Hello,

We run several small plants that make 12-pole screw terminal strips, which are still put together by hand. We need an automatic assembly machine for them, and expect to order six a year.

The parts arrive loose. The housing is 116.8 x 19.2 x 16.7 mm, with poles 10 mm apart and 3.6 mm fixing holes between them. Each pole takes one metal insert, 4.4 x 6 x 12.5 mm, which needs up to 60 N to push in from the side. Each insert has two M3 threads 7.5 mm apart and takes two slotted M3 x 6 screws with 4.4 mm heads. Every screw must be run home to 0.5 N m to prove its thread, then backed out until its head stands 14 mm above the strip's base. Screw heights must be checked, and good and faulty strips kept apart.

We want at least 8 strips a minute, two shifts a day, 250 days a year, in a dry hall.

The space is 5.5 m long and 2.5 m deep with everything shut, under a clear height of 2.7 m with the machine's front open. The machine may weigh 2.5 t. We rearrange the hall now and then and have no crane. Each place has 220 V, 50 Hz, single phase, for 3 kW, and air at 4.5 bar through a G1/2 thread.

One person looks after each machine. He must see the parts being worked on, and have the screen and buttons at hand wherever he stands along its front. Guarding must follow ISO 13857, and opening any guard must stop the machine. No raised tool may come down when power or air is cut.

Our plants do their own repairs with a small mill, a lathe and a drill. A working unit should come off and go back without being set up again.

Regards,
Production engineering

**Design reasoning**

**What 8 strips a minute means**

A strip has 12 inserts and 24 screws, and 8 a minute leaves 7.5 s for each. A screw starts with its head at 16 mm, bottoms at 10.6 and ends at 14. With a pitch of 0.5 that is 10.8 turns in and 6.8 out. At 1,000 rpm the 17.6 turns take 1.06 s. Lowering and raising a tool by 50 mm at 200 mm/s adds 0.5 s, and locating the work 0.2 s. One working stroke therefore lasts 1.76 s.

| Spindles | Strokes per strip | Time with indexing | Result |
|---|---|---|---|
| 1 | 24 | over 42 s | far too slow |
| 6 | 4 | 7.5 s | nothing left for valves and sensors |
| **8** | **3** | **5.7 s** | 1.8 s in hand |
| 24 | 1 | shortest | 42 mm motors can't stand 10 mm apart, and a place for each would add 3.2 m to the line |

Three strokes set the rhythm everywhere. Tools stand 30 mm apart, and the strip steps 10, 10 and then 180 mm. Four inserts and eight screws go in at each stroke. Even at 30 mm, 42 mm motors don't fit side by side, so each spindle has its own station and its own strip.

**A straight line, with the carriers going home underneath**

Sixteen steps of 200 mm hold the loader, insert station, two screw presses, eight screwdrivers, height check and unloader.

- **Rotary table:** sixteen places need a radius of 509 mm. A 10 mm step turns the strip by 1.1 degrees, which puts a tool 45 mm from its middle 0.9 mm off. A screw head has 0.05 mm a side in its hole. The line stays straight.
- **Return lane behind the track:** it would have to pass the station feet, which reach 165 mm back, with two cross transfers. A belt 150 mm below the track needs a lift at each end and a kicker to push the empty carriers onto it.
- **Free carriers with stops:** twelve working places with three positions each mean 36 stops. One servo moves the sixteen carriers on the track instead.

**Moving sixteen carriers, then holding them still**

A ball screw with 20 mm lead pushes a saddle with three pinned bars. Saddle and carriers weigh about 36 kg, so 10 m/s² takes 360 N. The motor gives 2π x 2.4 N m x 0.9 / 0.02 m, about 675 N. The screw makes 20 turns per strip, about 38 million a year; at 360 N its 11.1 kN rating gives (11,100/360)³ million turns, over 29,000 million.

The 5.6 mm feed pins are loose in their 6 mm bushes. Locating pins of 4.96 mm then rise into 5 mm bushes and have the last word. They also hold the carriers while the saddle goes back.

**Inserts and screws**

The pusher's 32 mm cylinder gives 362 N, or 90 N for each of four inserts against the 60 N needed. A steel wall on the nest backs the housing. If one locating pin took the whole force, its shear would be 362 / 19 mm², or 19 MPa.

Screws are blown into mouthpieces, held by spring fingers and pressed down onto their threads. The spindle gives 0.9 N m against 0.5. Its slide stands still while the screw sinks 5.4 mm; the bit follows on a spring with 10 mm of travel.

**Feeding, and getting strips out**

The housing bowl is 500 mm across and has an elevator. In the body it would add to the longest piece to be moved, so it gets its own table on castors. A bracket ties the two together under the joint of the housing track. Inserts and screws are fed from the rear of the body.

The outfeed belt runs rearward with good strips, into a tray. It reverses for faulty ones, which fall through a closed duct into a box.

**Doors and desk**

A flat door hinged at the front edge would stand out about 870 mm when level. Ours is L-shaped, takes part of the roof with it and is hinged 700 mm back. At 46 degrees it stands out about 500 mm. Two 500 N gas springs act at 71 mm when it is shut, giving 71 N m, and at 152 mm when it is open, giving 152 N m. The door's own moment is estimated at 116 and 127 N m, so it stays where it is put at both ends.

The control desk slides 2,925 mm on two round rails, past the middle of all four doors.

**Materials and processes for six machines a year**

Nothing here pays for a mould or a casting pattern, so most pieces are sawn, cut, folded, turned or milled.

| Pieces | Material | Process and what it asks |
|---|---|---|
| Frames | S235 tube 50 x 50 x 5 | sawn square, welded, powder coated |
| Table, 20 mm | S235, oiled, as the hall is dry | laser-cut, drilled, reamed; two plates, each under 2 m |
| Cabinet panels | DC01, 2 mm | laser-cut or punched, folded lips |
| Hood and guard | 6063 profile, acrylic 5 mm | sawn and drilled; panes have 4 mm of play to grow |
| Columns, feet, risers, carriers | 6061 | milled from plate; inner corners rounded for the cutter |
| Track rails | 42CrMo4 | sawn from bright bar, grooved |
| Nests, escapement, shuttle | 42CrMo4 | milled; the last two hardened where inserts rub |
| Feed and locating pins | 42CrMo4 | turned, hardened, ground |
| Bowls | 304 | spun floor, rolled wall, wound track, welded |
| Conveyor sides and beds | 6061 flat bar | sawn, drilled |

An aluminium table would be lighter, but over 3.6 m it would grow 0.6 mm more than its steel frame in 15 K.

Servos, ball screw, ball rails, cylinders, grippers, vibratory drives, screw feeders, gear motors and controls are bought.

**Stopping, cables and air**

Every door, gate and lid has a coded sensor. Opening one brakes the drives and dumps the air at once; the contactors drop 0.3 s later. Check valves hold up the tool slides, hoists and lifts.

Power and signal cables run in separate trays at the rear. Valve terminals hang on the rear wall above the stations. The desk's cable runs in an energy chain.

**Assembly and repair**

1. Weld the frame; fit castors, electrical plate and table.
2. Fit return belt, track, lifts, carriers and index drive.
3. Fit the insert bowl; build each station on the bench, then dowel and screw it down.
4. Fit screw feeders, outfeed, loader and unloader, build the hood round them, then hang doors and desk.
5. Fit the reject duct, wire and pipe the body, close its panels, then dock the feeder table.

Each station foot, and each portal of loader and unloader, sits on two dowels, one in a reamed hole and one in a slot, so their spacing needn't be exact.

**Check against the brief**

| Target | Verdict |
|---|---|
| 8 strips a minute | to be tested; 5.7 s gives 10 before valve delays; makers must confirm feeding of 96 inserts and 192 screws a minute |
| 0.5 N m, head at 14 mm | 0.9 N m available; height to be tested |
| 60 N per insert | met, 90 N |
| Two shifts | ball screw has ample life; bits, pins and spring fingers to be tested; the tool slides' cylinders make 5.8 million double strokes a year, and their life has to be asked of the maker |
| 5.5 x 2.5 m, shut | met, 4.99 x 2.24 m with buttons, handles and tray |
| 2.7 m, front open | met, 2.42 m |
| 2.5 t, moved without a crane | estimated 2.25 t, to be weighed; eight 500 kg castors under the body, four of 150 kg under the feeder table |
| 3 kW | ratings add up to 2.64 kW without motor losses; input to be worked out, then measured |
| Air 4.5 bar, G1/2 | inlet is G1/2, and cylinder forces are reckoned at 4.5 bar; air use and pressure drop to be worked out |
| View and controls along the front | met for inserts and screws, through clear blue panes; the height check's own post hides part of its strip from straight ahead, but half a metre to the left, and 0.3 m from the doors, the view passes post and slide by 40 mm; the desk slides along |
| Opening a guard stops the machine | provided for on every door, gate and lid; to be tested |
| ISO 13857 | met at the outfeed slot: 19.5 mm high, 290 mm to the gripper, 120 asked. **Missed at the reject duct:** about 750 mm to the belt roller, 850 asked; a hand could lift a flap, so a piece screwed on behind the rear panel must make the duct 150 mm longer, which gives about 900 |
| No raised tool comes down | check valves fitted; to be tested |
| Units return without setting | met for the 13 dowelled station posts and for loader and unloader, whose portals are dowelled too; **missed for lifts, locating bars, front track rails, index drive and vibratory feeders**, which are only screwed on; each joint that sets their place needs two dowels like the station feet, and bowls on rubber need stops that touch only their feet |
| Repairs with small mill, lathe and drill | posts, feet and brackets can be made again that way; hardened or ground pins, escapement, shuttle and spun bowls can't, so spares must come with the machine |
| Heights checked, faulty strips kept apart | eight probes and a reversing belt fitted; to be tested |

Weak spots still open:

- Refilling parts means opening a guard, which stops the line. How much output that costs has to be worked out.
- The good tray holds about 40 strips, four to five minutes' work. The buyer must be asked whether one person can empty it that often; if not, it must be bigger.
- The grippers let go of a strip when the air is dumped. Their closing ports need check valves too.

The worst is a hazard: an open door's lower edge is at about 1.76 m, head height for many people. The doors must open wider, until that edge clears a tall person's head; the 2.7 m leaves room, but rests, gas springs and a way to pull the doors shut have to be worked out again.

The model that follows doesn't have the longer duct, the wider doors, the grippers' check valves or the missing dowels and feeder stops yet, and I won't release it without them.

design.py (build123d, millimetres) builds the pieces and their assembly, and ends with product, the parts list, where each made piece names the folder of its shop programs. Its other words: bodies: what moves as one, the first standing still; joins: how the copies of a body hold; joints: a tree, each at 0 in the pose drawn; stops: copies that meet at the end of a range; loops: pins that close a linkage; couples: gears, screws, belts and cables; springs: their two ends; cables: drawn only; order: each copy with the way it comes from, and how far; show: about six seconds of the product at work; beside: lies by the product; yearly: how many are made in a year; spec: the ratings, loads, sizes and flows of such a product; drives: what moves each axis; tools: tool points with their payload; tolerances: datums, sizes and fits that matter, by piece. Part 1 of 7:

FILE: design.py
"""Inline assembly machine for 12-pole screw terminal strips.

Carriers step along a straight track (10, 10, 180) past a housing loader, an insert pusher, two screw presses, eight servo
screwdrivers, a height check and an unloader, and go back on a belt underneath. X runs along the line, Y to the rear.
"""

import math
from collections import defaultdict
from contextlib import contextmanager
from itertools import product as combinations

from build123d import *


RIGHT, LEFT, BACK, FRONT, UP, DOWN = (Vector(v) for v in ((1, 0, 0), (-1, 0, 0), (0, 1, 0), (0, -1, 0), (0, 0, 1), (0, 0, -1)))
ORIGIN, CUT = (0, 0, 0), Mode.SUBTRACT


def pm(half, middle=0):
    return (middle - half, middle + half)


def grid(*axes):
    """Every point that the given x, y and z values make."""
    return list(combinations(*(a if isinstance(a, (tuple, list)) else (a,) for a in axes)))


def row(count, pitch, middle=0):
    return [middle + (i - (count - 1) / 2) * pitch for i in range(count)]


def polar(radius, degrees, u=0, v=0):
    return (u + radius * math.cos(math.radians(degrees)), v + radius * math.sin(math.radians(degrees)))


# ---------------------------------------------------------------- sizes
# Metric screws: pitch, clearance hole, counterbore, cap head, key
METRIC = {3: (0.5, 3.4, 6.5, 5.5, 2.5), 4: (0.7, 4.5, 8, 7, 3), 5: (0.8, 5.5, 10, 8.5, 4), 6: (1, 6.6, 11, 10, 5), 8: (1.25, 9, 15, 13, 6), 10: (1.5, 11, 18, 16, 8), 12: (1.75, 13.5, 20, 18, 10), 16: (2, 17.5, 26, 24, 14)}
NUT_FLATS = {4: 7, 5: 8, 8: 13, 12: 18, 16: 24}
LEAD_IN = 0.4
EDGE_BREAK, LIP_BREAK = 0.3, 0.2  # of square cut edges and of acute ones
PRESS, RING_PRESS = 0.03, 0.02  # oversize of a pressed pin; undersize of an N7 bearing seat

# Base cabinet
LENGTH, DEPTH, TABLE, CLEARANCE = 3600, 950, 800, 100
TUBE, TUBE_WALL, TUBE_R = 50, 5, 6
TABLE_T, PAD_T, PAD_L, TABLE_JOINT = 20, 12, 100, 1960
FRAME_TOP = TABLE - TABLE_T - PAD_T
OPENING_H, OPENING_Z = FRAME_TOP - CLEARANCE - 2 * TUBE, (FRAME_TOP + CLEARANCE) / 2
FRAME_X, FRAME_Y = (TUBE / 2, LENGTH - TUBE / 2), (TUBE / 2, DEPTH - TUBE / 2)
UPRIGHT_X = (875, 1475, 2455, 2975)
OPENINGS = [((a + b) / 2, b - a - TUBE) for a, b in zip((FRAME_X[0], *UPRIGHT_X), (*UPRIGHT_X, FRAME_X[1]))]  # middle, width
END_OPENING = (DEPTH - 3 * TUBE) / 2
PAD_X, PAD_HOLES = (PAD_L / 2, 890, 1490, TABLE_JOINT, 2555, 2975, LENGTH - PAD_L / 2), pm(25)
CASTOR_PLATE, CASTOR_PLATE_T, CASTOR_HOLES = 90, 10, pm(35)
CASTOR_X, CASTOR_Y = (CASTOR_PLATE / 2, 1060, 2490, LENGTH - CASTOR_PLATE / 2), (CASTOR_PLATE / 2, DEPTH - CASTOR_PLATE / 2)
CASTOR_AXLE, CASTOR_PAD_X = (44, -60), -16
GEAR_X, GEAR_Y = (CASTOR_X[2], 3300), 600  # posts of the electrical plate
LOW_CROSS_X, TOP_CROSS_X = (*FRAME_X, 400, CASTOR_X[1], LENGTH / 2, *GEAR_X), (*FRAME_X, CASTOR_X[1], TABLE_JOINT, *GEAR_X)
PANEL_T, PANEL_GAP, PANEL_LIP, PANEL_SCREW = 2, 2, 16, 25
STRIP_W, STRIP_T, STRIP_END = 40, 6, 10
LOUVRE_L, LOUVRE_W, LOUVRE_H, LOUVRES = 140, 16, 7, grid(pm(85), row(14, 34))
TRAY_W, TRAY_H, TRAY_T, TRAY_Z = 60, 30, 3, 600
TRAY_Y = {"power": DEPTH - TUBE - TRAY_W / 2, "signal": DEPTH - TUBE - 1.5 * TRAY_W}

# Hood
BAR, BAR_CORE, BAR_LIP, GROOVE, SLOT, SKIRT = 40, 7.8, 4.5, 5.4, 8.2, 20
HALF = BAR / 2
PANE_T, BITE, GROOVE_DEPTH, PANE_PLAY = 5, 12, HALF - BAR_CORE, 4  # extruded acrylic, 4.75 to 5.25 thick, with room to grow
HOOD_TOP, HOOD_R, BAYS = 1960, 110, 4
BAY = (LENGTH - BAR) / BAYS
RIB_X, WALL_Y = row(BAYS + 1, BAY, LENGTH / 2), (HALF, DEPTH - HALF)
BAY_X = row(BAYS, BAY, LENGTH / 2)
END_SPAN = DEPTH - 2 * BAR
EAVE, ROOF_Z = HOOD_TOP - HOOD_R, HOOD_TOP - HALF
SILL_Z, WAIST_Z, BEAM_Z = TABLE + SKIRT + HALF, 956, 1550
BACK_RAIL_Z, TOP_RAIL_Z = 1610, EAVE - HALF
STRUT_X = (440, 880, 1350, 1910, 2350, 2820, 3240)
BAND = [((a + b) / 2, b - a - BAR) for a, b in zip((RIB_X[0], *STRUT_X), (*STRUT_X, RIB_X[-1]))]  # middle, width
BAND_H, REAR_H, END_H, END_W = WAIST_Z - SILL_Z - BAR, BACK_RAIL_Z - SILL_Z - BAR, BEAM_Z - HALF - TABLE - BAR, (END_SPAN - BAR) / 2
LEG_T, LEG_L, LEG_SCREW, CHEEK_SCREWS = 14, 50, 35, (14, 38)
CLEAT_X, CLEAT_REACH = (130, 1330, 2130, 2860), 30
REAR_COVER_SCREWS, STRUT_SCREW_Z, COUPLING_AT = pm(400), 12, (260, 1005)
GUSSET_T, GUSSET_HEAD, GUSSET_FOOT = 3, (590, 640, 690), (590, 640, 820, 870)  # y of its screws

# Doors
SASH_W, SASH_T, SASH_SEAT = 50, 30, 6
DOOR_W, DOOR_Z = BAY - BAR - 6, 980
DOOR_H = EAVE - DOOR_Z
HINGE_Y, HINGE_RISE, HINGE_REACH, HINGE_T, HINGE_HOLES, HINGE_X = 700, 8, 26, 6, pm(15), pm(280)
ROOF_L, HINGE_BEAM_Y = HINGE_Y - HINGE_REACH + SASH_W / 2 - HOOD_R, HINGE_Y + HINGE_REACH
STILE_X = pm((DOOR_W - SASH_W) / 2)
COVER_T, COVER_SCREWS = 1.5, (110, 160)  # degrees round the curve
HANDLE_Z, HANDLE_OUT = 37, 35
DOOR_OPEN, REST_X, REST_T = 46, pm(225), 14
GAS_LOW, GAS_HIGH, BALL_RISE, GAS_PLATE_T, GAS_HOLES = (310, 1587), (560, 1905), 11, 15, pm(20)  # y, z of the balls
GAS_X = BAY / 2 - HALF - GAS_PLATE_T - BALL_RISE
GAS_LONG, GAS_STROKE, GAS_TUBE = 505, 200, 260
DOOR_STOP_X, STOP_HOLES, STOP_SENSOR_Z, STOP_T, KEEPER_T, DOOR_SENSOR_L = 200, pm(18), 49, 20, 4, 44
STOP_FACE = SASH_T + KEEPER_T - BAR
SASH_GAP, REAR_PIVOT, REAR_HINGES, REAR_RESTS = 3, BAY / 2 - HINGE_REACH, pm(250), pm(190)  # rear doors
REAR_DOOR_W, REAR_DOOR_H = BAY - 2 * HINGE_REACH + SASH_W / 2 - HALF - SASH_GAP, REAR_H - 2 * SASH_GAP

# Desk and tower light
DESK_X, DESK_W, DESK_D, DESK_H, DESK_T, DESK_TILT = 490, 430, 320, 95, 1.5, 20
DESK = Pos(DESK_X, -150, 1058) * Rot(DESK_TILT, 0, 0)  # the door handles pass it with room for fingers
DESK_SCREWS, DESK_CABLE_Y, DESK_HANDLE = grid((-195, -70), -55), -110, grid(-197, pm(64, -185), 0)
SCREEN_AT, SCREEN_CUT, SCREEN_SCREWS = (55, -125, 0), (252, 194), grid(pm(131), pm(80))
BUTTONS = {"Start button": [(-140, -280, 0)], "Stop button": [(-40, -280, 0)], "Reset button": [(-160, -130, 0)], "Selector switch": grid(-160, (-60, -200), 0), "Emergency stop": [(140, -280, 0)]}
ROUND_RAIL_X, ROUND_RAIL_OUT, BUSH_OUT, BUSH_L = (80, 3530), 25, 45, 45
ROUND_RAIL_PITCH, ROUND_RAIL_ROWS, ROUND_RAIL_FLANGE = 150, pm(15), 5  # SBR16
ROUND_RAIL_SCREWS = row(12, 2 * ROUND_RAIL_PITCH, sum(ROUND_RAIL_X) / 2)
TROUGH_L, TROUGH_Z, TROUGH_W, CHAIN_H, CHAIN_R, CHAIN_GLAND_X = 1500, 25, 36, 10, 32, 1830
TROLLEY_T, TROLLEY_HALF, DESK_CLAMP_X, BUSH_X, BUSH_HOLES = 6, 265, -210, pm(240), grid(pm(15), pm(16))
LAMP_OUT, LAMP_Z, LAMP_TIER, LAMP_D, LAMP_SCREWS, LAMP_CABLE_Z = 66, 1852, 48, 54, (1775, 1797), 1790

# Feeder table
FEEDER_X, FEEDER_Y, FEEDER_W, FEEDER_D = -760, -315, 1000, 1230
FEEDER_LOW, FEEDER_TOP, FEEDER_T, GUARD_TOP, GUARD_POST_Y = 115, 745, 15, 1210, 140
FEEDER_OPENING = FEEDER_TOP - FEEDER_T - FEEDER_LOW - 2 * TUBE
FEEDER_BOLTS = grid(pm((FEEDER_W - TUBE) / 2), pm(450), 0)
SHOE_W, SHOE_CASTOR, SWIVEL_PLATE = 70, 125, 3
SHOE_HOLES = grid(pm(25.75), pm(30.75))
GUARD_H, GUARD_W, GUARD_D = GUARD_TOP - FEEDER_TOP - 2 * BAR, FEEDER_W - 2 * BAR, FEEDER_D - 2 * BAR
GUARD_Z = (GUARD_TOP + FEEDER_TOP) / 2
GUARD_PANES = [((a + b) / 2, b - a) for a, b in ((-GUARD_D / 2, GUARD_POST_Y - HALF), (GUARD_POST_Y + HALF, GUARD_D / 2))]
GUARD_BOLTS = pm(300)
GATE_PIVOT = GUARD_W / 2 + HALF - HINGE_REACH
GATE_W, GATE_H, GATE_HINGES, GRIP_HOLES = GATE_PIVOT - HINGE_REACH + SASH_W / 2 - 2, GUARD_H - 6, pm(115), pm(45)
GATE_X = pm(GATE_W / 2 + 2)
LID_L, LID_W = GUARD_D - 2 * SASH_GAP, GATE_PIVOT - HINGE_REACH + SASH_W / 2 - HALF - SASH_GAP
LID_HINGES, LID_RESTS, LID_REST_T, LID_OPEN = row(5, 230), pm(345), 34, 110
DOCK_X, DOCK_BOLTS = FEEDER_X + FEEDER_W / 2, pm(35, 230)

# Workpiece: 12 poles, 116.8 x 19.2 x 16.7
POLES, POLE, POLE_W, HOUSING_W, HOUSING_H, ROW, CHANNEL_Z = 12, 10, 6.8, 19.2, 16.7, 3.75, 2
INSERT_W, INSERT_H, INSERT_L, SCREW_TOP = 4.4, 6, 12.5, 14
SCREW_LED_IN, SCREW_BOTTOMED = 16, 10.6  # its top when it stands on its thread, and when its tip meets the floor of the wire bore
TOOLS_X = row(4, 3 * POLE)

# Track; heights are above the table, y is from the track's middle
TRACK_Y, PITCH, FIRST_X, PLACES_ON_TRACK = 420, 200, 230, 16
RUN, DROP, CARRIER_L, CARRIER_H, CARRIER_HALF, TONGUE, RAMP = 180, 150, 160, 20, 34.5, 5, 0.8
NEST_T, NEST_SCREWS, NEST_PINS, NEST_PIN_TAIL = 3, pm(68), pm(4 * POLE), 7
SEAT = RUN + CARRIER_H + NEST_T
LAST_X = FIRST_X + PLACES_ON_TRACK * PITCH
TRACK_X = (FIRST_X + LAST_X) / 2
RAIL_L, RAIL_IN, RAIL_OUT, RAIL_LOW, RAIL_TOP, RAIL_SCREW_Y, RAIL_PLAY = 1010, 35, 55, RUN - 6, RUN + 8, 47.5, 0.1
RAIL_X, RAIL_SCREWS, FLARE, FLARE_L = row(3, RAIL_L, TRACK_X), (*pm(490), *pm(100)), 1.5, 6
RISER_X = sorted(x + u for x in RAIL_X for u in RAIL_SCREWS)
RISER_T, RISER_HALF, RISER_BOLTS, RISER_DOWELS, FLANGE_T = 20, 66, pm(80), pm(60), 15
DOWEL_D, DOWEL_SUNK, LIP_GAP = 6, 12, 1.5
DOWEL_DEEP, DOWEL_SLOT_L, DOWEL_SLOT_W = DOWEL_SUNK + 1, 8, DOWEL_D + 0.02
LOCK_RISERS, BELT_RISERS = (RISER_X[1], RISER_X[5], RISER_X[9]), (RISER_X[1], RISER_X[5], RISER_X[6], RISER_X[10])
PIN_BAR, PIN_STROKE, PIN_Z, PIN_SEAT, LOCK_Z = 20, 20, RUN + 13, 12, 125
LOCK_PINS, LOCK_REACH, LOCK_BOLTS = row(5, PITCH), 95, (85, 113)
LIFT_SPARE, TAIL_THREAD, KEEPER_SHEET = 5, 22, 2.5  # stroke in hand at each end
LIFT_STROKE = DROP + 2 * LIFT_SPARE
LIFT_Z, CRADLE_T, CRADLE_L, HANGER_X, HANGER_BOLTS, KEEPER_SCREWS = -3, 13, 150, (-51, -21), grid(-38, pm(30)), pm(55)
SENSOR_L, CARRIER_SENSORS = 32, grid(-CARRIER_L / 2 - 1, -26, (RUN - DROP + CARRIER_H / 2, RUN + CARRIER_H / 2))
END_STOP_BOLTS, APRON_SCREWS, LIFT_STOP = grid(-CARRIER_L / 2 - 12.5, (-16, -36)), row(3, 20), (-38, 0, 0)
STOP_BOLT_L, STOP_HEAD, STOP_PAD, LIFT_BUMPER = 20, 5.5, 6, 5
STOP_BOLT_Z = RUN - DROP - CRADLE_T - STOP_PAD - STOP_HEAD
END_STOP_X = pm(12, END_STOP_BOLTS[0][0])
KICK, KICKER_AT = 175, (-101, -136, 45)

# Index drive
SADDLE_Y, SADDLE_Z, SADDLE_T, SADDLE_HALF, FEED_BAR_Y = -140, 28, 16, 30, -70
FEED_X = FIRST_X + (PLACES_ON_TRACK - 1) * PITCH / 2
FEED_POSTS, FEED_POST_BOLTS, SADDLE_BLOCKS = row(3, 1100), pm(20), (-1000, 100, 1000)
FEED_BARS = (("Feed bar", 5), ("Long feed bar", 6), ("Feed bar", 5))  # one to a post, with so many pins
BIG_RAIL_HOLES, BIG_BLOCK_HOLES = row(5, 60), pm(13)
SCREW_X, SCREW_Y, SCREW_Z, SCREW_L, SCREW_LEAD = 1000, -240, 50, 300, 20
NUT_X, NUT_BRACKET_T, NUT_BOLTS, NUT_DOWELS = 30, 25, pm(10), pm(21)
NUT_HOLES = [polar(25, a) for a in (30, 150, 210, 330)]
CAP_HOLES, SERVO_HOLES = grid(pm(18), pm(18)), [polar(45, a) for a in (45, 135, 225, 315)]
PAIR_W, NIP = 18, 0.3  # the pair of bearings stands so far proud of its seat, for the cap to clamp
END_FLOAT = 0.3  # behind the far bearing; the screw grows 0.07 in 20 K
PEDESTALS = {"motor": (-100, -85), "fixed": (NIP - PAIR_W, 7), "floating": (SCREW_L - 3, SCREW_L + 17)}
PEDESTAL_HALF, PEDESTAL_BOLTS, BUFFER_Y, BUFFER_Z, COUPLING_SCREWS = 42, pm(55), pm(14), SCREW_Z + 33, (8, 45)
LIMIT_X, LIMIT_Y, LIMIT_SCREWS = 26, -34, grid(-10, pm(6, BUFFER_Z - 14))  # x from the pedestal's inner face
TRAVEL_ENDS = ((PEDESTALS["fixed"][1], RIGHT), (PEDESTALS["floating"][0], LEFT))

# Upright slides: origin on the table under the tool, the column toward +y
STROKE, PROBE_STROKE, PROBE_REACH = 50, 30, 130
COLUMN_HALF, COLUMN_Y, COLUMN_TOP, FOOT_T = 30, (64, 84), 335, 20
COLUMN_BOLTS, COLUMN_DOWELS, BRIDGE_BOLTS = (grid(pm(x), sum(COLUMN_Y) / 2) for x in (10, 24, 18))
FOOT_BOLTS, FOOT_DOWELS = grid(pm(18), (98, 153)), grid(0, (108, 143))
SLIDE_BORE = 20
SLIDE_Y, SLIDE_Z, SLIDE_HALF, BLOCK_Z, SMALL_RAIL_Z = (36, 48), (265, 390), 29, 298, 273
SMALL_BLOCK_HOLES, SMALL_RAIL_PITCH = pm(12.5), 40
SHELF_Z, SHELF_SCREW_Z, RAM_Y, ARM_T, ARM_END, PLATE_SCREWS, ARM_SCREWS = 227, 233, 116, 12, 146, pm(21), pm(10)
TOOL_PLATE_Z, TOOL_PLATE_FRONT, SIDE_SCREWS_Z = (342, 352), -26, (244, 256)
TOOL_SCREW_Z = sum(TOOL_PLATE_Z) / 2
GEARHEAD_HOLES, GEARHEAD_L, SERVO_L = [polar(17, a) for a in (45, 135, 225, 315)], 46, 100
HOUSING_Z, HOUSING_FLANGE, PILOT_D = (310, 320), 4, 26
SPINDLE_Z, SET_SCREW_Z, SOCKET_Z, BIT_Z, BIT_PIN_Z, BIT_GIVE = (281, 341), 335, 330, (261, 302), 287, 10
SPRING_WIRE, SPRING_D, SPRING_COILS, SPRING_FREE = 0.7, 5.5, 14, 32
MOUTH_Z, MOUTH_ANGLE, MOUTH_L, MOUTH_SCREWS, JAW_SCREW_Z, YOKE_Z, YOKE_Y, YOKE_BOLTS = 256, 30, 34, (269, 281), 249, (263, 287), (14, 32), pm(36)
PUNCH_Z, JAW_SCREWS = (269.5, 349.5), pm(6)  # the punch ends 0.5 over a screw that stands on its thread
FEED_HOSE_D, HOSE_SQUEEZE = 7, 0.2  # the screws come through polyurethane hose 7 x 5
NOSE_Z, NOSE_HALF, JAW_TIP_Z, FINGER_W, JAW_SLOT = 221, 4, 227, 2.4, (2.8, 8, 3)  # the slot's width, length and depth
DRIVER_POLES = ((45, -ROW), (15, -ROW), (45, ROW), (15, ROW), (-45, -ROW), (-15, -ROW), (-15, ROW), (-45, ROW))


def on_track(x, y=0, turn=0):
    return Pos(x, TRACK_Y + y, TABLE) * Rot(0, 0, turn)


def station_x(place):
    """The middle of a carrier at the second of its three stops."""
    return FIRST_X + POLE + place * PITCH


TRACK = on_track(0)
LIFTS = {"left lift": on_track(FIRST_X), "right lift": on_track(LAST_X, 0, 180)}
HANDLERS = {"loader": on_track(FIRST_X + PITCH, 0, 180), "unloader": on_track(LAST_X)}
INSERTER = on_track(station_x(3))
PRESSES = [on_track(station_x(5), -ROW), on_track(station_x(6), ROW)]
DRIVERS = [on_track(station_x(7 + i) + x, y) for i, (x, y) in enumerate(DRIVER_POLES)]
PROBE = on_track(station_x(15), -PROBE_REACH, 180)
INDEXER = on_track(SCREW_X, SCREW_Y)
MAST_AT, MAST_H, MAST_WALL, MAST_FOOT = (3350, 190), 400, 2, 6
SHIELD_T, JAW_T, WASHER_T = 1, 0.5, 1.6

# Handling units
REACH, PORTAL_Y, PORTAL_BOLTS, PORTAL_DOWELS, PORTAL_TOP = 200, (280, 300), pm(116), pm(94.5), 450
BOOM_X, BOOM_Z, BOOM_FRONT, BOOM_BOLTS = (-64, -52), (360, 450), -60, (375, 405, 435)
BOOM_RAIL_Z, RODLESS_Z, RODLESS_H, RODLESS_SCREWS, SLIDER_HOLES = 392, 432, 25, pm(142, REACH / 2), pm(22)
HOIST_Z, WRIST_T, GRIPPER_HOLES, GRIPPER_H, JAW_Y, JAW_STROKE, FINGER_SCREWS = 359, 10, pm(9), 45, 13.6, 3, (-4, -11)
FINGER_T, JAW_GRIP = 5, 2  # the fingers meet the turrets with 1 of stroke in hand

# Escapement
LANE_W, LANE_Z, SHIFT, BLOCK_TOP = INSERT_W + 0.3, SEAT + CHANNEL_Z, 15, SEAT + CHANNEL_Z + INSERT_H + 0.5
POCKETS_X = [x - SHIFT for x in TOOLS_X]
LANE_X, SHUTTLE_TRAVEL = POCKETS_X[-1], POCKETS_X[-1] - POCKETS_X[0]
ESCAPE_X, ESCAPE_Y, ESCAPE_Z, SHUTTLE_Y, SHUTTLE_Z = (-80, 130), (10.5, 135), 190, (40, 53), 196
GIB_Y, GIB_SCREWS, EAR_BOLTS = 66, grid((-72, 57, 122), (24, 59)), pm(37.5)
SHUTTLE_END, POCKET_EYE = 44, (LANE_X, SHUTTLE_Y[0] + 1)
SHIFTER_X, SHIFTER_Y, SHIFTER_BOLTS, STEPPER_L = -200, 88, grid((-72, -56), (74, 104)), 50
BLADE_Y, BLADE_T, HEEL_Y, HOLDER_Y, HOLDER_Z, CLAMP_SCREWS = INSERT_L / 2 + STROKE, 4, (125, 135), 145, (216, 278), grid(row(3, 30), 229)
CLAMP_Y = HEEL_Y[0] - NIP  # the heels stand proud of their slots, for the clamp to squeeze
PUSHER_Z, BRIDGE_Z, BRIDGE_Y = 264, (220, 240), 206
PUSHER_FOOT = Pos(-21, BRIDGE_Y) * Rot(0, 0, 90)

# Feeders
BOWL_T, BOWL_SLOPE, BOWL_FLAT, BOWL_NOTCH, BOWL_SILL, BOWL_TURNS, FLIGHT_T = 2, 8, 45, 45, -14, 1.25, 3
BOWL_STEP, CHUTE_STEP, LANE_STEP = 0.3, 1, 0.2  # at every joint the parts step down, and the wall steps back
BOWLS = {
    "Housing": dict(radius=250, track=40, pitch=72, rim=27, hand=-1, look=15, wiper=17.8, ledge=24, groove=20.2, mouth=5, spout=80),
    "Insert": dict(radius=170, track=25, pitch=48, rim=12, hand=1, look=4.3, wiper=6.6, ledge=2.7, groove=4.9, mouth=1, spout=20),
}
OUTLET_R = {name: b["radius"] - BOWL_T + BOWL_STEP - b["groove"] / 2 for name, b in BOWLS.items()}
SELECTOR_FROM, TAPER_FROM, LEDGE_FROM, RIM_ARC, SEAM = 100, 76, 62, 334, 0.1  # degrees, the first three before the outlet
WIPER_FROM, WIPER_TO = 84, 60  # degrees before the outlet, where a part has tipped over the flight's crest and lies level
SORTER_ANGLE, SORTER_T, SORTER_ARM, JET_Z = 35, 10, (4, 10), 2.5  # degrees before the outlet; heights over the rim and the outlet
HOUSING_TRACK_Y = TRACK_Y - REACH
CHUTE_END = FIRST_X + PITCH + ((POLES - 1) * POLE + POLE_W) / 2
CHUTE_L, CHUTE_FLOOR, CHUTE_GAP, VIBRATOR_OFFSET = 583, 10, 2, -40
CHUTE_X = [CHUTE_END - CHUTE_L / 2 - i * (CHUTE_L + CHUTE_GAP) for i in (0, 1)]
HOUSING_BOWL = (CHUTE_X[1] - CHUTE_L / 2 - CHUTE_GAP - BOWLS["Housing"]["spout"], HOUSING_TRACK_Y - OUTLET_R["Housing"])
INSERT_BOWL = (INSERTER.position.X + LANE_X + OUTLET_R["Insert"], 700)
LEVEL_AT, LEVEL_EYE, LEVEL_BOLTS, LEVEL_PROUD, LEVEL_D, LEVEL_L = (-480, HOUSING_BOWL[1]), (-115, 0, 320), (24, 44), 10, 12, 55
VIBRATOR_H, VIBRATOR_TOP, VIBRATOR_BOLTS, STAND_BOLTS = 90, (-10, 50), pm(72), pm(97)
LANE_VIBRATOR = Pos(-15, 286) * Rot(0, 0, -90)  # it throws toward its own +x
LANE_GAP = 1  # at each end of the lane, for it to swing in
LANE_Y, LANE_HALF = (ESCAPE_Y[1] + LANE_GAP, INSERT_BOWL[1] - TRACK_Y - BOWLS["Insert"]["spout"] - LANE_GAP), 12
LANE_SCREWS = grid(pm(7.5, LANE_X), (150, 245))
DRUM_R, DRUM_H, DRUM_ARC, DRUM_FROM, DRUM_BOLTS = 200, 500, 235, 255, (20, 117, 215)
SCREW_FEEDER_X, SCREW_FEEDER_Y, SCREW_FEEDER_H, SCREW_FEEDER_BOLTS, OUTLETS = pm(140), 750, 370, grid(pm(60), pm(70)), row(4, 25)
RACK_X, RACK_HALF, RACK_H, RACK_T, RACK_BOLTS = 2340, 245, 200, 4, grid(pm(272), pm(70))

# Conveyors: x runs from the driven roller to the idler
BELT_T, SIDE_T, BED_T, GEARBOX_L, ROLLER_PIN = 1.5, 8, 12, 73, 12
GEAR_MOTOR_SCREWS = {60: pm(35), 80: pm(47), 90: pm(52)}
CONVEYORS = {
    "Return": dict(length=2890, width=80, roller=24, side=(-16.5, 18.5), over=(73, 73), bearing="6801", ties=6, motor=60),
    "Outfeed": dict(length=490, width=150, roller=40, side=pm(30), over=(58, 25), bearing="6901", ties=3, motor=80),
    "Elevator": dict(length=810, width=150, roller=40, side=pm(30), over=(62, 25), bearing="6901", ties=4, motor=90),
}
BEARINGS = {"6801": (12, 14.9, 21, 5), "6901": (12, 15.8, 24, 6), "7002": (15, 20.4, 32, 9)}  # bore, between the rings, outside, width
ELEVATOR_ANGLE, ELEVATOR_HEAD, CLEATS = 60, (-265, 1110), 8
RETURN_Z = RUN - DROP - BELT_T - CONVEYORS["Return"]["roller"] / 2
OUTFEED_Z, OUTFEED_END, OUTFEED_LEG = SEAT - BELT_T - CONVEYORS["Outfeed"]["roller"] / 2, 630, pm(45)
RETURN = on_track(TRACK_X - CONVEYORS["Return"]["length"] / 2) * Pos(0, 0, RETURN_Z)
OUTFEED = on_track(LAST_X, OUTFEED_END, -90) * Pos(0, 0, OUTFEED_Z)
ELEVATOR = Pos(HOUSING_BOWL[0], *ELEVATOR_HEAD) * Rot(0, 0, 90) * Rot(0, -ELEVATOR_ANGLE, 0) * Pos(-CONVEYORS["Elevator"]["length"], 0, 0)
WIDE_HALF = CONVEYORS["Outfeed"]["width"] / 2 + SIDE_T
OUTFEED_GLAND_X = LAST_X - WIDE_HALF - GEARBOX_L - CONVEYORS["Outfeed"]["motor"] - 40
DEAD_PLATE_SCREWS, HOPPER_SCREWS, HOPPER_T, LEG_SHEET, LEG_FOOT = (-22, -66), (110, 420, 500), 2, 4, 28
HOPPER_BACK, REJECT_SCREW, REJECT_Y = ((70, 36), (330, 400)), 35, 82
DUCT_W, DUCT_H, DUCT_WALL, DUCT_R, DUCT_L, DUCT_SLOPE, DUCT_Y, DUCT_BOLTS = 150, 50, 2, 4, 602, 45, 107, grid(pm(88), pm(25))
DUCT_TOP = Vector(LAST_X, TRACK_Y + DUCT_Y, TABLE - TABLE_T - LEG_SHEET)
OUT_TRAY_L, OUT_TRAY_DEPTH, OUT_TRAY_GAP, OUT_TRAY_RELIEF, OUT_TRAY_SCREWS = 200, 80, 3, 4, grid(-46, pm(20))
CROWN, SKID_L = 0.2, 2700
ELEVATOR_LEG_Y, ELEVATOR_LEG_BOLTS = -440, pm(35)

# Guided cylinders: width, thickness, length without stroke, plate, rod, guide rod, their pitch, screw, its pitch, plate thread, its pitch
GUIDED = {16: (64, 30, 33, 8, 8, 10, 46, 4, 22, 5, 52), 25: (93, 42, 38, 10, 12, 16, 64, 5, 30, 6, 64), 32: (112, 48, 38, 12, 16, 20, 78, 6, 38, 8, 60)}
PLATE_GAP = 5
# Compact cylinders to ISO 21287: body, length without stroke, hole pitch, thread, rod, its thread
COMPACT = {20: (35.5, 37, 22, 5, 10, 6)}
AIR = 0.45  # MPa
FITTING_L, NIPPLE_L = 16, 14

# Electrics and air
GEAR_T = 4
GEAR_PLATE = Plane((sum(GEAR_X) / 2, GEAR_Y - TUBE / 2 - GEAR_T, OPENING_Z), RIGHT, FRONT).location
GEAR_BOLTS = pm(200)
DRIVE_X, DRIVE_Y, BIG_DRIVE_X, DRIVE_SCREWS = row(8, 56, -150), 160, 125, pm(84)
CONTROLLER_X = (215, 305)
DIN_Y, DIN_SCREWS, WIRE_SLOT = (-40, -205), row(3, 360), 78
VALVE_X, VALVE_Z, VALVE_SCREWS, VALVES, VALVE_JOINT = (600, 1930, 2370, 3150), 1730, grid(pm(140), pm(40)), row(8, 28), 1600
VALVE_PORTS, SOCKETS, DRIVE_DEPTH, UNIT_HALF = (44, 33, 22), row(3, 45), 135, 45
FEEDER_BUSH, JUNCTION_AT, JUNCTION_SCREWS = (-360, -260), (-400, -90), pm(70)
ISOLATOR_AT, MAINS_AT, AIR_UNIT_AT, AIR_UNIT_SCREWS, AIR_GLAND_AT, FEEDER_GLAND_AT = (0, 150), (0, -180), (140, 20), pm(40), (140, -180), (365, -210)
DUMP_GLAND_AT, PANEL_EARTH, PLATE_EARTH, POST_EARTH, TABLE_EARTHS, FEEDER_EARTH, STUD_H = (198, -180), (50, 110), (-355, -250), (-TUBE / 2, 0, -230), grid(pm(70, TABLE_JOINT), 700), (-510, -160), 14
REAR_STOP_AT, FEEDER_STOP_AT, LINK_GLAND_AT = (-155, 150), (480, 200), (300, 350)
GROMMET_D, REAR_GROMMET_Y, HOSE_Y = 40, 868, 885
GROMMETS = {
    **{f"driver {i + 1}": (at.position.X - 25, TRACK_Y + 198) for i, at in enumerate(DRIVERS) if i % 2},
    **{f"valves {i}": (x, REAR_GROMMET_Y) for i, x in enumerate((760, 1700, 2200, 3200))},
    **{f"feed {i + 1}": (FEED_X + x + PITCH / 2, 105) for i, x in enumerate(FEED_POSTS)},
    "loader": (280, 170), "bowl": (680, 770), "lamp": (3515, 110),
}

# Materials and finishes
S235, DC01, ALU, PROFILE, INOX, O1, CRMO = "mild steel S235", "steel DC01", "aluminium 6061-T6", "aluminium 6063-T6", "stainless steel 304", "tool steel O1", "alloy steel 42CrMo4"
WHITE, SILVER, BLUISH, BLUE, NIGHT, SMOKE = "#ecebe6 paint", "#d6d6d2 anodised aluminium", "#93a9c4 anodised aluminium", "clear #0048b0 plastic", "#0b1626 plastic", "clear #2e2c22 plastic"


# ---------------------------------------------------------------- features
HOLES = []  # hole table of the piece in hand
SHEETS = {"x": (Plane.YZ, RIGHT), "y": (Plane.XZ, BACK), "z": (Plane.XY, UP)}


def block(x, y, z, mode=Mode.ADD):
    with Locations((sum(x) / 2, sum(y) / 2, sum(z) / 2)):
        Box(abs(x[1] - x[0]), abs(y[1] - y[0]), abs(z[1] - z[0]), mode=mode)


def boss(d, points, way, length, mode=Mode.ADD):
    with Locations(*(Plane(p, z_dir=way) for p in points)):
        Cylinder(d / 2, length, align=(Align.CENTER, Align.CENTER, Align.MIN), mode=mode)


def rectangle(u, v, r=0):
    return [(u[0], v[0], r), (u[1], v[0], r), (u[1], v[1], r), (u[0], v[1], r)]


def mirrored(half):
    """A whole outline from its right half."""
    return [*half, *((-u, *rest) for u, *rest in reversed(half))]


def outline(plane, corners):
    """A sketch through corners (u, v) or (u, v, radius)."""
    with BuildSketch(plane) as sketch:
        with BuildLine():
            Polyline(*(c[:2] for c in corners), close=True)
        make_face()
        for u, v, radius in (c for c in corners if len(c) > 2 and c[2]):
            fillet(sketch.vertices().sort_by_distance((u, v, 0))[0], radius)
    return sketch.sketch


def prism(axis, corners, span, mode=Mode.ADD):
    plane, way = SHEETS[axis]
    extrude(outline(Plane(way * min(span), plane.x_dir, plane.z_dir), corners), abs(span[1] - span[0]), dir=way, mode=mode)


def turned(corners, arc=360, mode=Mode.ADD):
    """Corners (radius, z) revolved about Z."""
    revolve(outline(Plane.XZ, corners), Axis.Z, arc, mode=mode)


def strip(path, t, r):
    """The section of a sheet that lies to the left of path, bent with the inside radius r."""
    ways = [(Vector(b) - Vector(a)).normalized() for a, b in zip(path, path[1:])]
    near, far = [], []
    for p, a, b in zip(path, [ways[0], *ways], [*ways, ways[-1]]):
        q, turn = Vector(p) + UP.cross(a + b) * (t / (1 + a.dot(b))), a.cross(b).Z
        radii = (0, 0) if abs(turn) < 1e-6 else (r + t, r) if turn > 0 else (r, r + t)
        near.append((*p, radii[0]))
        far.append((q.X, q.Y, radii[1]))
    return near + far[::-1]


def cut_holes(section, points, way):
    tool = Solid.revolve(Face(Wire.make_polygon([(r, 0, z) for r, z in [(0, 0), *section]])), 360, Axis.Z)
    with Locations(*(Plane(p, z_dir=way) for p in points)):
        add(tool, mode=CUT)


def hole(section, points, way, **sizes):
    HOLES.extend(dict(at=Vector(p), way=Vector(way), **sizes) for p in points)
    if points:
        cut_holes(section, points, way)


def drilled(d, points, way, depth):
    hole([(d / 2, 0), (d / 2, depth), (0, depth + 0.3 * d)], points, way, d=d, depth=depth)


def clear(m, points, way, depth):
    """Clearance holes for screws of size m."""
    drilled(METRIC[m][1], points, way, depth)


def counterbored(m, points, way, depth, sunk):
    d, wide = METRIC[m][1:3]
    hole([(wide / 2, 0), (wide / 2, sunk), (d / 2, sunk), (d / 2, depth), (0, depth)], points, way, d=d, depth=depth, counterbore=wide, sunk=sunk)


def countersunk(m, points, way, depth):
    d, wide = METRIC[m][1], 2.24 * m
    hole([(wide / 2, 0), (d / 2, (wide - d) / 2), (d / 2, depth), (0, depth)], points, way, d=d, depth=depth, countersink=wide)


def tapped(m, points, way, depth, fine=None):
    """Threads, with the tap drill three pitches deeper."""
    pitch = fine or METRIC[m][0]
    d, deep = round(m - pitch + 0.01, 1), depth + 3 * pitch
    hole([(m / 2, 0), (m / 2, depth), (d / 2, depth), (d / 2, deep), (0, deep + 0.3 * d)], points, way, d=d, depth=deep, tap=m, pitch=pitch, thread=depth)


def reamed(d, points, way, depth):
    """H7 holes with a lead-in, drilled 1 deeper."""
    pilot = round((d - 0.15) * 20) / 20
    hole([(d / 2 + LEAD_IN, 0), (d / 2, LEAD_IN), (d / 2, depth), (pilot / 2, depth), (pilot / 2, depth + 1), (0, depth + 1 + 0.3 * pilot)], points, way, d=pilot, depth=depth + 1, ream=d, fit=depth)


def seat(d, point, way, depth):
    """A bored H7 seat with a lead-in and a flat shoulder."""
    hole([(d / 2 + LEAD_IN, 0), (d / 2, LEAD_IN), (d / 2, depth), (0, depth)], [point], way, d=d, depth=depth, bored=True)


def dowel_holes(points, way):
    reamed(DOWEL_D, points, way, DOWEL_DEEP)


def dowel_slot(piece, point, turn=90):
    """A slot in the underside, along Y or with turn 0 along X, for the second dowel of a pair: it keeps the piece from turning, whatever their distance"""
    with BuildSketch() as slot, Locations(point):
        SlotOverall(DOWEL_SLOT_L, DOWEL_SLOT_W, rotation=turn)
    extrude(slot.sketch, DOWEL_DEEP, mode=CUT)
    chamfer(piece.edges(Select.LAST).group_by(Axis.Z)[0], LEAD_IN)


def deburr(sheet, t):
    """The cut edges of a sheet that is t thick are broken on both faces."""
    across = sheet.edges().filter_by(lambda edge: abs(edge.length - t) < 0.01)
    cut = sheet.faces().filter_by(lambda face: any(edge in across for edge in face.edges()))
    chamfer([edge for edge in cut.edges() if edge not in across], EDGE_BREAK)


def at_x(x, points):
    return [(x, *p) for p in points]


def at_y(y, points):
    return [(u, y, v) for u, v in points]


def at_z(z, points):
    return [(*p, z) for p in points]


def seen_from(frame, points):
    return [tuple((frame * Pos(*p)).position) for p in points]


# ---------------------------------------------------------------- parts list
PIECES, MAKERS = {}, {}


def listed(entry):
    def keep(make):
        name = make.__name__.removeprefix("make_").replace("_", " ").capitalize()
        PIECES[name], MAKERS[name] = dict(entry) if "bought" in entry else {"folder": make.__name__.removeprefix("make_"), **entry}, make
        return make
    return keep


def made(material, finish, **more):
    return listed({"material": material, "finish": finish, **more})


def bought(what, material, finish, grams, **more):
    return listed({"bought": what, "material": material, "finish": finish, "grams": grams, **more})


def standard(name, what, make):
    PIECES[name], MAKERS[name] = {"bought": what}, make
    return name


def thread(d, start, end, pitch=None, male=True):
    return [{"male": male, "d": d, "pitch": pitch or METRIC[d][0], "from": list(start), "to": list(end)}]


# ---------------------------------------------------------------- standard parts
SCREW_KINDS = {"Cap": "ISO4762", "Button": "ISO7380", "Countersunk": "ISO10642", "Set": "ISO4026"}


def hexagon(flats):
    return [polar(flats / math.sqrt(3), a) for a in range(0, 360, 60)]


def make_screw(kind, m, length):
    r, head, key = m / 2, METRIC[m][3] / 2, METRIC[m][4]
    heads = {"Cap": [(r, 0), (head, 0), (head, 0.9 * m), (head - 0.1 * m, m), (0, m)],
             "Button": [(r, 0), (0.88 * m, 0), (0.88 * m, 0.1 * m), (0.68 * m, 0.38 * m), (0.4 * m, 0.55 * m), (0, 0.55 * m)],
             "Countersunk": [(r, -0.62 * m), (1.12 * m, 0), (0, 0)],
             "Set": [(r, 0), (0, 0)]}
    top = heads[kind][-1][1]
    with BuildPart() as screw:
        turned([(0, -length), (r - 0.1 * m, -length), (r, 0.1 * m - length), *heads[kind]])
        prism("z", hexagon(key if kind == "Cap" else r if kind == "Set" else 0.6 * m), (top - 0.45 * m, top), CUT)
    return screw.part


def make_ring(inside, outside, width):
    with BuildPart() as ring:
        turned(rectangle((inside / 2, outside / 2), (0, width)))
    return ring.part


def make_pin(d, length):
    with BuildPart() as pin:
        boss(d, [ORIGIN], UP, length)
        chamfer(pin.edges().filter_by(GeomType.CIRCLE), d / 10)
    return pin.part


def make_thin_nut(m):
    with BuildPart() as nut:
        prism("z", hexagon(NUT_FLATS[m]), (0, m / 2))
        boss(m, [ORIGIN], UP, m, CUT)
    return nut.part


standard("Washer", "ISO7089 M8", lambda: make_ring(8.4, 16, WASHER_T))
standard("Dowel", "ISO2338 6x24", lambda: make_pin(DOWEL_D, 2 * DOWEL_SUNK))
for number, (bore, between, outside, width) in BEARINGS.items():
    standard(f"Bearing {number} inner ring", f"BEARING {number}", lambda s=(bore, between, width): make_ring(*s))
    standard(f"Bearing {number} outer ring", f"BEARING {number}", lambda s=(between + 0.1, outside, width): make_ring(*s))
for ring, grams in (("inner", 10), ("outer", 22)):
    PIECES[f"Bearing 7002 {ring} ring"] = {"bought": "angular contact ball bearing 7002, 15 x 32 x 9, matched", "material": "bearing steel", "finish": "ground steel", "grams": grams}


@bought("quarter-turn hammer nut 13.5 x 7.8 for slot 8, M5", "steel", "zinc steel", 4, threads=thread(5, (0, 0, 2), (0, 0, -5), male=False))
def make_slot_nut():
    with BuildPart() as nut:
        prism("x", mirrored([(6.75, 0), (6.75, -3.5), (5.25, -5)]), pm(3.9))
        boss(7.7, [ORIGIN], UP, 2)
        boss(5, [(0, 0, 2)], DOWN, 10, CUT)
    return nut.part


@bought("cover cap for an 11 hole, grey", "PP", "#d6d6d2 plastic", 0.25)
def make_hole_cap():
    with BuildPart() as cap:
        turned([(0, 0.8), (6.5, 0.8), (6.5, 0), (5.5, 0), (5.5, -BAR_LIP), (5.85, -BAR_LIP), (5.2, -6), (4.7, -6), (4.7, 0), (0, 0)])
    return cap.part


def cable_bush(plate):
    r = GROMMET_D / 2
    with BuildPart() as bush:
        turned([(r - 1.5, 2), (r + 3, 2), (r + 3, 0), (r, 0), (r, -plate), (r + 0.5, -plate), (r - 0.6, -plate - 3), (r - 1.5, -plate - 3)])
    return bush.part


for grip in (LEG_SHEET, TROLLEY_T, FEEDER_T, TABLE_T):
    bushing = standard(f"Cable bush {grip}", f"snap-in cable bush for a 40 hole in plate {grip}", lambda plate=grip: cable_bush(plate))
    PIECES[bushing].update(material="PA6", finish="black plastic", grams=round(2 + grip / 5))


@bought("cable gland M20 x 1.5, long thread, with seals for cable 5 to 13 mm, nylon, IP68", "PA6", "black plastic", 11, threads=thread(20, ORIGIN, (0, 0, -13), 1.5))
def make_cable_gland():
    with BuildPart() as gland:
        turned([(0, -13), (10, -13), (10, 0), (12, 0), (12, 27, 4), (0, 27)])
        prism("z", hexagon(25), (0, 6.5))
        boss(13, [(0, 0, 27)], DOWN, 40, CUT)
    return gland.part


@bought("gland locknut M20 x 1.5", "PA6", "black plastic", 2, threads=thread(20, ORIGIN, (0, 0, -6), 1.5, False))
def make_gland_nut():
    with BuildPart() as nut:
        prism("z", hexagon(26), (-6, 0))
        boss(20, [ORIGIN], DOWN, 6, CUT)
    return nut.part


# ---------------------------------------------------------------- welded frames and their panels
def tube(axis, length, taps=(), way=DOWN):
    with BuildPart() as part:
        prism(axis, rectangle(pm(TUBE / 2), pm(TUBE / 2), TUBE_R), pm(length / 2))
        prism(axis, rectangle(pm(TUBE / 2 - TUBE_WALL), pm(TUBE / 2 - TUBE_WALL), TUBE_R - TUBE_WALL), pm(length / 2), CUT)
        tapped(5, taps, way, TUBE_WALL)
    return part.part


@made(S235, WHITE)
def make_frame_rail():
    return tube("x", LENGTH - 2 * TUBE)


@made(S235, WHITE)
def make_frame_cross_rail():
    return tube("y", DEPTH - 2 * TUBE)


@made(S235, WHITE)
def make_frame_post():
    return tube("z", FRAME_TOP - CLEARANCE)


@made(S235, WHITE)
def make_frame_upright():
    return tube("z", OPENING_H)


@made(S235, WHITE)
def make_electrics_post():
    with BuildPart() as post:
        add(tube("z", OPENING_H, grid(0, -TUBE / 2, GEAR_BOLTS), BACK))
        tapped(5, [POST_EARTH], RIGHT, TUBE_WALL)
    return post.part


@made(S235, WHITE)
def make_feeder_post():
    return tube("z", FEEDER_OPENING + 2 * TUBE)


@made(S235, WHITE)
def make_feeder_side_rail():
    return tube("y", FEEDER_D - 2 * TUBE, [(0, y, TUBE / 2) for x, y, _ in FEEDER_BOLTS if x > 0])


@made(S235, WHITE)
def make_feeder_cross_rail():
    return tube("x", FEEDER_W - 2 * TUBE)


@made(S235, WHITE)
def make_cable_tray():
    with BuildPart() as tray:
        block(pm(LENGTH / 2 - 2 * TUBE), pm(TRAY_W / 2), (0, TRAY_H))
        block(pm(LENGTH / 2), pm(TRAY_W / 2 - TRAY_T), (TRAY_T, TRAY_H), CUT)
    return tray.part


@made(S235, WHITE)
def make_table_pad():
    with BuildPart() as pad:
        prism("z", rectangle(pm(PAD_L / 2), pm(TUBE / 2), TUBE_R), (0, PAD_T))
        tapped(10, grid(PAD_HOLES, 0, PAD_T), DOWN, PAD_T)
    return pad.part


@made(S235, WHITE)
def make_castor_plate():
    with BuildPart() as plate:
        prism("z", rectangle(pm(CASTOR_PLATE / 2), pm(CASTOR_PLATE / 2), TUBE_R), (0, CASTOR_PLATE_T))
        tapped(8, grid(CASTOR_HOLES, CASTOR_HOLES, 0), UP, CASTOR_PLATE_T)
    return plate.part


@made(S235, WHITE)
def make_feeder_shoe():
    with BuildPart() as shoe:
        prism("z", rectangle(pm(SHOE_W / 2), (-SHOE_W / 2, SHOE_CASTOR + 45), TUBE_R), (0, CASTOR_PLATE_T))
        tapped(16, [ORIGIN], UP, CASTOR_PLATE_T)
        tapped(8, [(x, SHOE_CASTOR + y, 0) for x, y in SHOE_HOLES], UP, CASTOR_PLATE_T)
    return shoe.part


@made(DC01, WHITE)
def make_floor_sheet():  # the windows take the electrics posts
    with BuildPart() as floor:
        block((LENGTH / 2 + 1, LENGTH - TUBE - 1), (TUBE + 1, DEPTH - TUBE - 1), (0, PANEL_T))
        for x in GEAR_X:
            prism("z", rectangle(pm(TUBE / 2 + 8, x), pm(TUBE / 2 + 8, GEAR_Y), TUBE_R), (0, PANEL_T), CUT)
    return floor.part


@made(DC01, WHITE)
def make_left_floor_sheet():
    with BuildPart() as floor:
        block((TUBE + 1, LENGTH / 2 - 1), (TUBE + 1, DEPTH - TUBE - 1), (0, PANEL_T))
        drilled(20.3, [(*LINK_GLAND_AT, 0)], UP, PANEL_T)
    return floor.part


@made(DC01, WHITE)
def make_feeder_floor():
    with BuildPart() as floor:
        block(pm(FEEDER_W / 2 - TUBE - 1), pm((FEEDER_D - TUBE) / 2), (0, PANEL_T))
    return floor.part


def panel_strip(opening):
    with BuildPart() as bar:
        block(pm(STRIP_W / 2), pm(opening / 2 - STRIP_END), (-STRIP_T, 0))
        tapped(6, grid(PANEL_SCREW - STRIP_W / 2, pm(opening / 2 - PANEL_SCREW), 0), DOWN, STRIP_T)
    return bar.part


@made(S235, WHITE)
def make_panel_strip():
    return panel_strip(OPENING_H)


@made(S235, WHITE)
def make_feeder_panel_strip():
    return panel_strip(FEEDER_OPENING)


def panel_screws(width, height):
    return grid(pm(width / 2 - PANEL_SCREW), pm(height / 2 - PANEL_SCREW), 0)


def louvre_hood():
    a, b, c, d = at_z(0, [p[:2] for p in rectangle(pm(LOUVRE_L / 2), pm(LOUVRE_W / 2))])
    e, f = grid(pm(LOUVRE_L / 2 - LOUVRE_H), -LOUVRE_W / 2, LOUVRE_H)
    return Solid(Shell([Face(Wire.make_polygon(p)) for p in ((d, c, b, a), (a, b, f, e), (b, c, f), (c, d, e, f), (d, a, e))]))


def panel(width, height, holes=(), louvres=(), window=None):
    """A panel for that opening, its face on z = 0, with a lip at top and bottom."""
    edge = height / 2 - PANEL_GAP
    with BuildPart() as sheet:
        prism("x", strip([(edge, -PANEL_LIP), (edge, 0), (-edge, 0), (-edge, -PANEL_LIP)], PANEL_T, PANEL_T), pm(width / 2 - PANEL_GAP))
        if window:
            prism("z", rectangle(*window, 4), (-PANEL_T, 0), CUT)
        deburr(sheet, PANEL_T)
        if louvres:
            hood = louvre_hood()
            lip = hood.edges().group_by(Axis.Y)[0].sort_by(Axis.Z)[1:]
            with Locations(*at_z(0, louvres)):
                add(hood.chamfer(LIP_BREAK, None, lip))
            with Locations(*at_z(-PANEL_T, louvres)):
                add(hood, mode=CUT)
        drilled(7, panel_screws(width, height), DOWN, PANEL_T)
        for d, points in holes:
            drilled(d, at_z(0, points), DOWN, PANEL_T)
    return sheet.part


@made(DC01, WHITE)
def make_first_panel():
    return panel(OPENINGS[0][1], OPENING_H)


@made(DC01, WHITE)
def make_square_panel():
    return panel(OPENINGS[1][1], OPENING_H)


@made(DC01, WHITE)
def make_wide_panel():
    return panel(OPENINGS[2][1], OPENING_H)


@made(DC01, WHITE)
def make_narrow_panel():
    return panel(OPENINGS[3][1], OPENING_H)


@made(DC01, WHITE)
def make_supply_panel():  # the reject duct ends in its window
    holes = [(22.3, [ISOLATOR_AT, REAR_STOP_AT]), (20.3, [MAINS_AT, AIR_GLAND_AT, DUMP_GLAND_AT]), (5.5, [PANEL_EARTH, *((AIR_UNIT_AT[0] + x, AIR_UNIT_AT[1]) for x in AIR_UNIT_SCREWS)])]
    duct = DUCT_TOP.Z - (DEPTH - DUCT_TOP.Y) * math.tan(math.radians(DUCT_SLOPE))
    return panel(OPENINGS[4][1], OPENING_H, holes, window=(pm(DUCT_W / 2 + 2, OPENINGS[4][0] - DUCT_TOP.X), pm(41, duct - OPENING_Z)))


@made(DC01, WHITE)
def make_louvred_panel(louvres=LOUVRES):
    return panel(END_OPENING, OPENING_H, louvres=louvres)


@made(DC01, WHITE)
def make_feeder_front_panel():
    return panel(FEEDER_W - 2 * TUBE, FEEDER_OPENING)


@made(DC01, WHITE)
def make_feeder_left_panel():
    return panel(FEEDER_D - 2 * TUBE, FEEDER_OPENING, [(22.3, [FEEDER_STOP_AT])])


@made(DC01, WHITE)
def make_feeder_right_panel():
    return panel(FEEDER_D - 2 * TUBE, FEEDER_OPENING, [(20.3, [FEEDER_GLAND_AT])])


def table_bolts():
    """One screw in each pad, and two where the plates meet."""
    return [(x + u, y, 0) for x in PAD_X for u in PAD_HOLES for y in FRAME_Y if x == TABLE_JOINT or (u > 0) == (x < TABLE_JOINT)]


def outfeed_legs():
    return [OUTFEED * Pos(CONVEYORS["Outfeed"]["length"] / 2, 0, -OUTFEED_Z) * Rot(0, 0, a) * Pos(0, WIDE_HALF) for a in (0, 180)]

def hood_cleats():
    return [Pos(x, y, TABLE) * Rot(0, 0, a) for x in CLEAT_X for y, a in ((BAR, 0), (DEPTH - BAR, 180))]


def table_plate(start, end):
    """The part of the table between two values of x, its top on z = 0."""
    def under(frames, points):
        return [(x, y, 0) for frame in frames for x, y, _ in seen_from(frame, points) if start < x < end]

    here, feet = [Location()], [*DRIVERS, *PRESSES, PROBE, INSERTER, INSERTER * PUSHER_FOOT]
    windows = [*((lift, (-23, 83), pm(75, y)) for lift, y in zip(LIFTS.values(), pm(20))), (RETURN, pm(36), (44, 225)), (HANDLERS["unloader"], pm(DUCT_W / 2 - DUCT_WALL - 1), pm(23, DUCT_Y))]
    with BuildPart() as plate:
        prism("z", rectangle((start, end), (0, DEPTH), 2), (-TABLE_T, 0))
        for frame, x, y in windows:
            if corners := under([frame], list(zip(x, y))):
                prism("z", rectangle(*(sorted(c[i] for c in corners) for i in (0, 1)), 5), (-TABLE_T, 0), CUT)
        drilled(GROMMET_D, under(here, GROMMETS.values()), DOWN, TABLE_T)
        drilled(22, under(here, [MAST_AT]), DOWN, TABLE_T)
        countersunk(10, under(here, table_bolts()), DOWN, TABLE_T)
        clear(8, under(LIFTS.values(), HANGER_BOLTS + END_STOP_BOLTS), DOWN, TABLE_T)
        reamed(DOWEL_D, under(feet, FOOT_DOWELS) + under([TRACK], grid(RISER_X, RISER_DOWELS)) + under(HANDLERS.values(), grid(PORTAL_DOWELS, sum(PORTAL_Y) / 2)), DOWN, TABLE_T)
        tapped(6, grid(0, DOCK_BOLTS, -TABLE_T / 2) * (start == 0), RIGHT, 15)
        tapped(5, under(here, TABLE_EARTHS), DOWN, TABLE_T)
        tapped(8, under(feet, FOOT_BOLTS) + under(LIFTS.values(), [LIFT_STOP]) + under([TRACK], grid(RISER_X, RISER_BOLTS)) + under(HANDLERS.values(), grid(PORTAL_BOLTS, sum(PORTAL_Y) / 2))
               + under([INDEXER], grid([sum(x) / 2 for x in PEDESTALS.values()], PEDESTAL_BOLTS))
               + under([INSERTER * LANE_VIBRATOR, Pos(CHUTE_X[0] + VIBRATOR_OFFSET, HOUSING_TRACK_Y)], grid(STAND_BOLTS, 0))
               + under([Pos(*INSERT_BOWL)], bowl_feet("Insert")) + under([Pos(RACK_X, SCREW_FEEDER_Y)], RACK_BOLTS), DOWN, TABLE_T)
        tapped(6, under(hood_cleats(), [(0, CLEAT_REACH)]) + under(outfeed_legs(), grid(OUTFEED_LEG, LEG_FOOT)) + under([Pos(*MAST_AT)], grid(0, pm(28)))
               + under([Pos(*INSERT_BOWL)], [polar(DRUM_R - 15, DRUM_FROM + a) for a in DRUM_BOLTS]) + under([Pos(DUCT_TOP)], DUCT_BOLTS), DOWN, TABLE_T)
        tapped(4, under([on_track(FEED_X + x + PITCH / 2, SADDLE_Y) for x in SADDLE_BLOCKS], grid(BIG_RAIL_HOLES, 0))
               + under([on_track(LAST_X + KICKER_AT[0], KICKER_AT[1])], [(z, x) for x, z in guided_holes(16, KICK)]), DOWN, 12)
    return plate.part


@made(S235, "oiled steel")
def make_left_table_plate():
    return table_plate(0, TABLE_JOINT - 0.5)


@made(S235, "oiled steel")
def make_right_table_plate():
    return table_plate(TABLE_JOINT + 0.5, LENGTH)


@made(S235, WHITE)
def make_feeder_plate():
    x, y = HOUSING_BOWL[0] - FEEDER_X, HOUSING_BOWL[1] - FEEDER_Y
    with BuildPart() as plate:
        prism("z", rectangle(pm(FEEDER_W / 2), pm(FEEDER_D / 2), TUBE_R), (-FEEDER_T, 0))
        prism("z", rectangle(pm(WIDE_HALF + 12, x), (-510, -95), 10), (-FEEDER_T, 0), CUT)  # the elevator rises through it
        prism("z", rectangle((x - WIDE_HALF - 26, x), pm(14, ELEVATOR.position.Y - FEEDER_Y), 8), (-FEEDER_T, 0), CUT)
        drilled(GROMMET_D, seen_from(Pos(-FEEDER_X, -FEEDER_Y), [FEEDER_BUSH]), DOWN, FEEDER_T)
        for at, bolts in ((JUNCTION_AT, JUNCTION_SCREWS), (LEVEL_AT, LEVEL_BOLTS)):
            tapped(6, seen_from(Pos(-FEEDER_X, -FEEDER_Y) * Pos(*at), grid(bolts, 0)), DOWN, FEEDER_T)
        tapped(5, seen_from(Pos(-FEEDER_X, -FEEDER_Y), [FEEDER_EARTH]), DOWN, FEEDER_T)
        countersunk(5, FEEDER_BOLTS, DOWN, FEEDER_T)
        tapped(6, [(FEEDER_W / 2, v - FEEDER_Y, -FEEDER_T / 2) for v in DOCK_BOLTS], LEFT, 15)
        tapped(8, seen_from(Pos(x, y), bowl_feet("Housing")) + seen_from(Pos(CHUTE_X[1] + VIBRATOR_OFFSET - FEEDER_X, HOUSING_TRACK_Y - FEEDER_Y), grid(STAND_BOLTS, 0)), DOWN, FEEDER_T)
        tapped(6, grid(GUARD_BOLTS, pm(FEEDER_D / 2 - HALF), 0) + seen_from(Pos(x, ELEVATOR_LEG_Y - FEEDER_Y), grid(pm(WIDE_HALF + HOPPER_T + LEG_FOOT), ELEVATOR_LEG_BOLTS)), DOWN, FEEDER_T)
    return plate.part


@made(S235, WHITE)
def make_docking_bracket():
    """It ties the feeder plate to the table under the joint of the housing track"""
    web, low, high = FEEDER_TOP + 16, FEEDER_TOP - FEEDER_T / 2, TABLE - TABLE_T / 2
    with BuildPart() as bracket:
        prism("y", strip([(DOCK_X + LEG_SHEET, low - 10), (DOCK_X + LEG_SHEET, web), (0, web), (0, TABLE)], LEG_SHEET, LEG_SHEET), (DOCK_BOLTS[0] - 15, DOCK_BOLTS[1] + 15))
        clear(6, grid(DOCK_X, DOCK_BOLTS, low), RIGHT, LEG_SHEET)
        clear(6, grid(0, DOCK_BOLTS, high), LEFT, LEG_SHEET)
    return bracket.part


LEVELLING_CASTOR = "levelling castor, top plate 90 x 90, wheel 56, screw-down pad, 500 kg"


@bought(LEVELLING_CASTOR, "aluminium", "#e4dcc4 paint", 800)
def make_castor_body():
    with BuildPart() as body:
        prism("y", [(-46, -6), (38, -6), (60, -42, 20), (60, -72, 8), (-46, -72, 4)], pm(27))
        prism("z", rectangle(pm(CASTOR_PLATE / 2), pm(CASTOR_PLATE / 2), 8), (-6, 0))
        block((15, 70), pm(17), (-80, -30), CUT)  # wheel house
        block((-50, 14), pm(30), (-42, -26), CUT)  # window for the thumbwheel
        boss(10, at_y(-17, [CASTOR_AXLE]), BACK, 34)
        boss(16, [(CASTOR_PAD_X, 0, -16)], DOWN, 60, CUT)
        clear(8, grid(CASTOR_HOLES, CASTOR_HOLES, 0), DOWN, 6)
    return body.part


def wheel(d, width, axle):
    with BuildPart() as part:
        turned([(axle / 2, -width / 2), (d / 2, -width / 2, 4), (d / 2, width / 2, 4), (axle / 2, width / 2)])
    return part.part


@bought(LEVELLING_CASTOR, "PA6", "black plastic", 90)
def make_castor_wheel():
    return wheel(56, 33.8, 10)
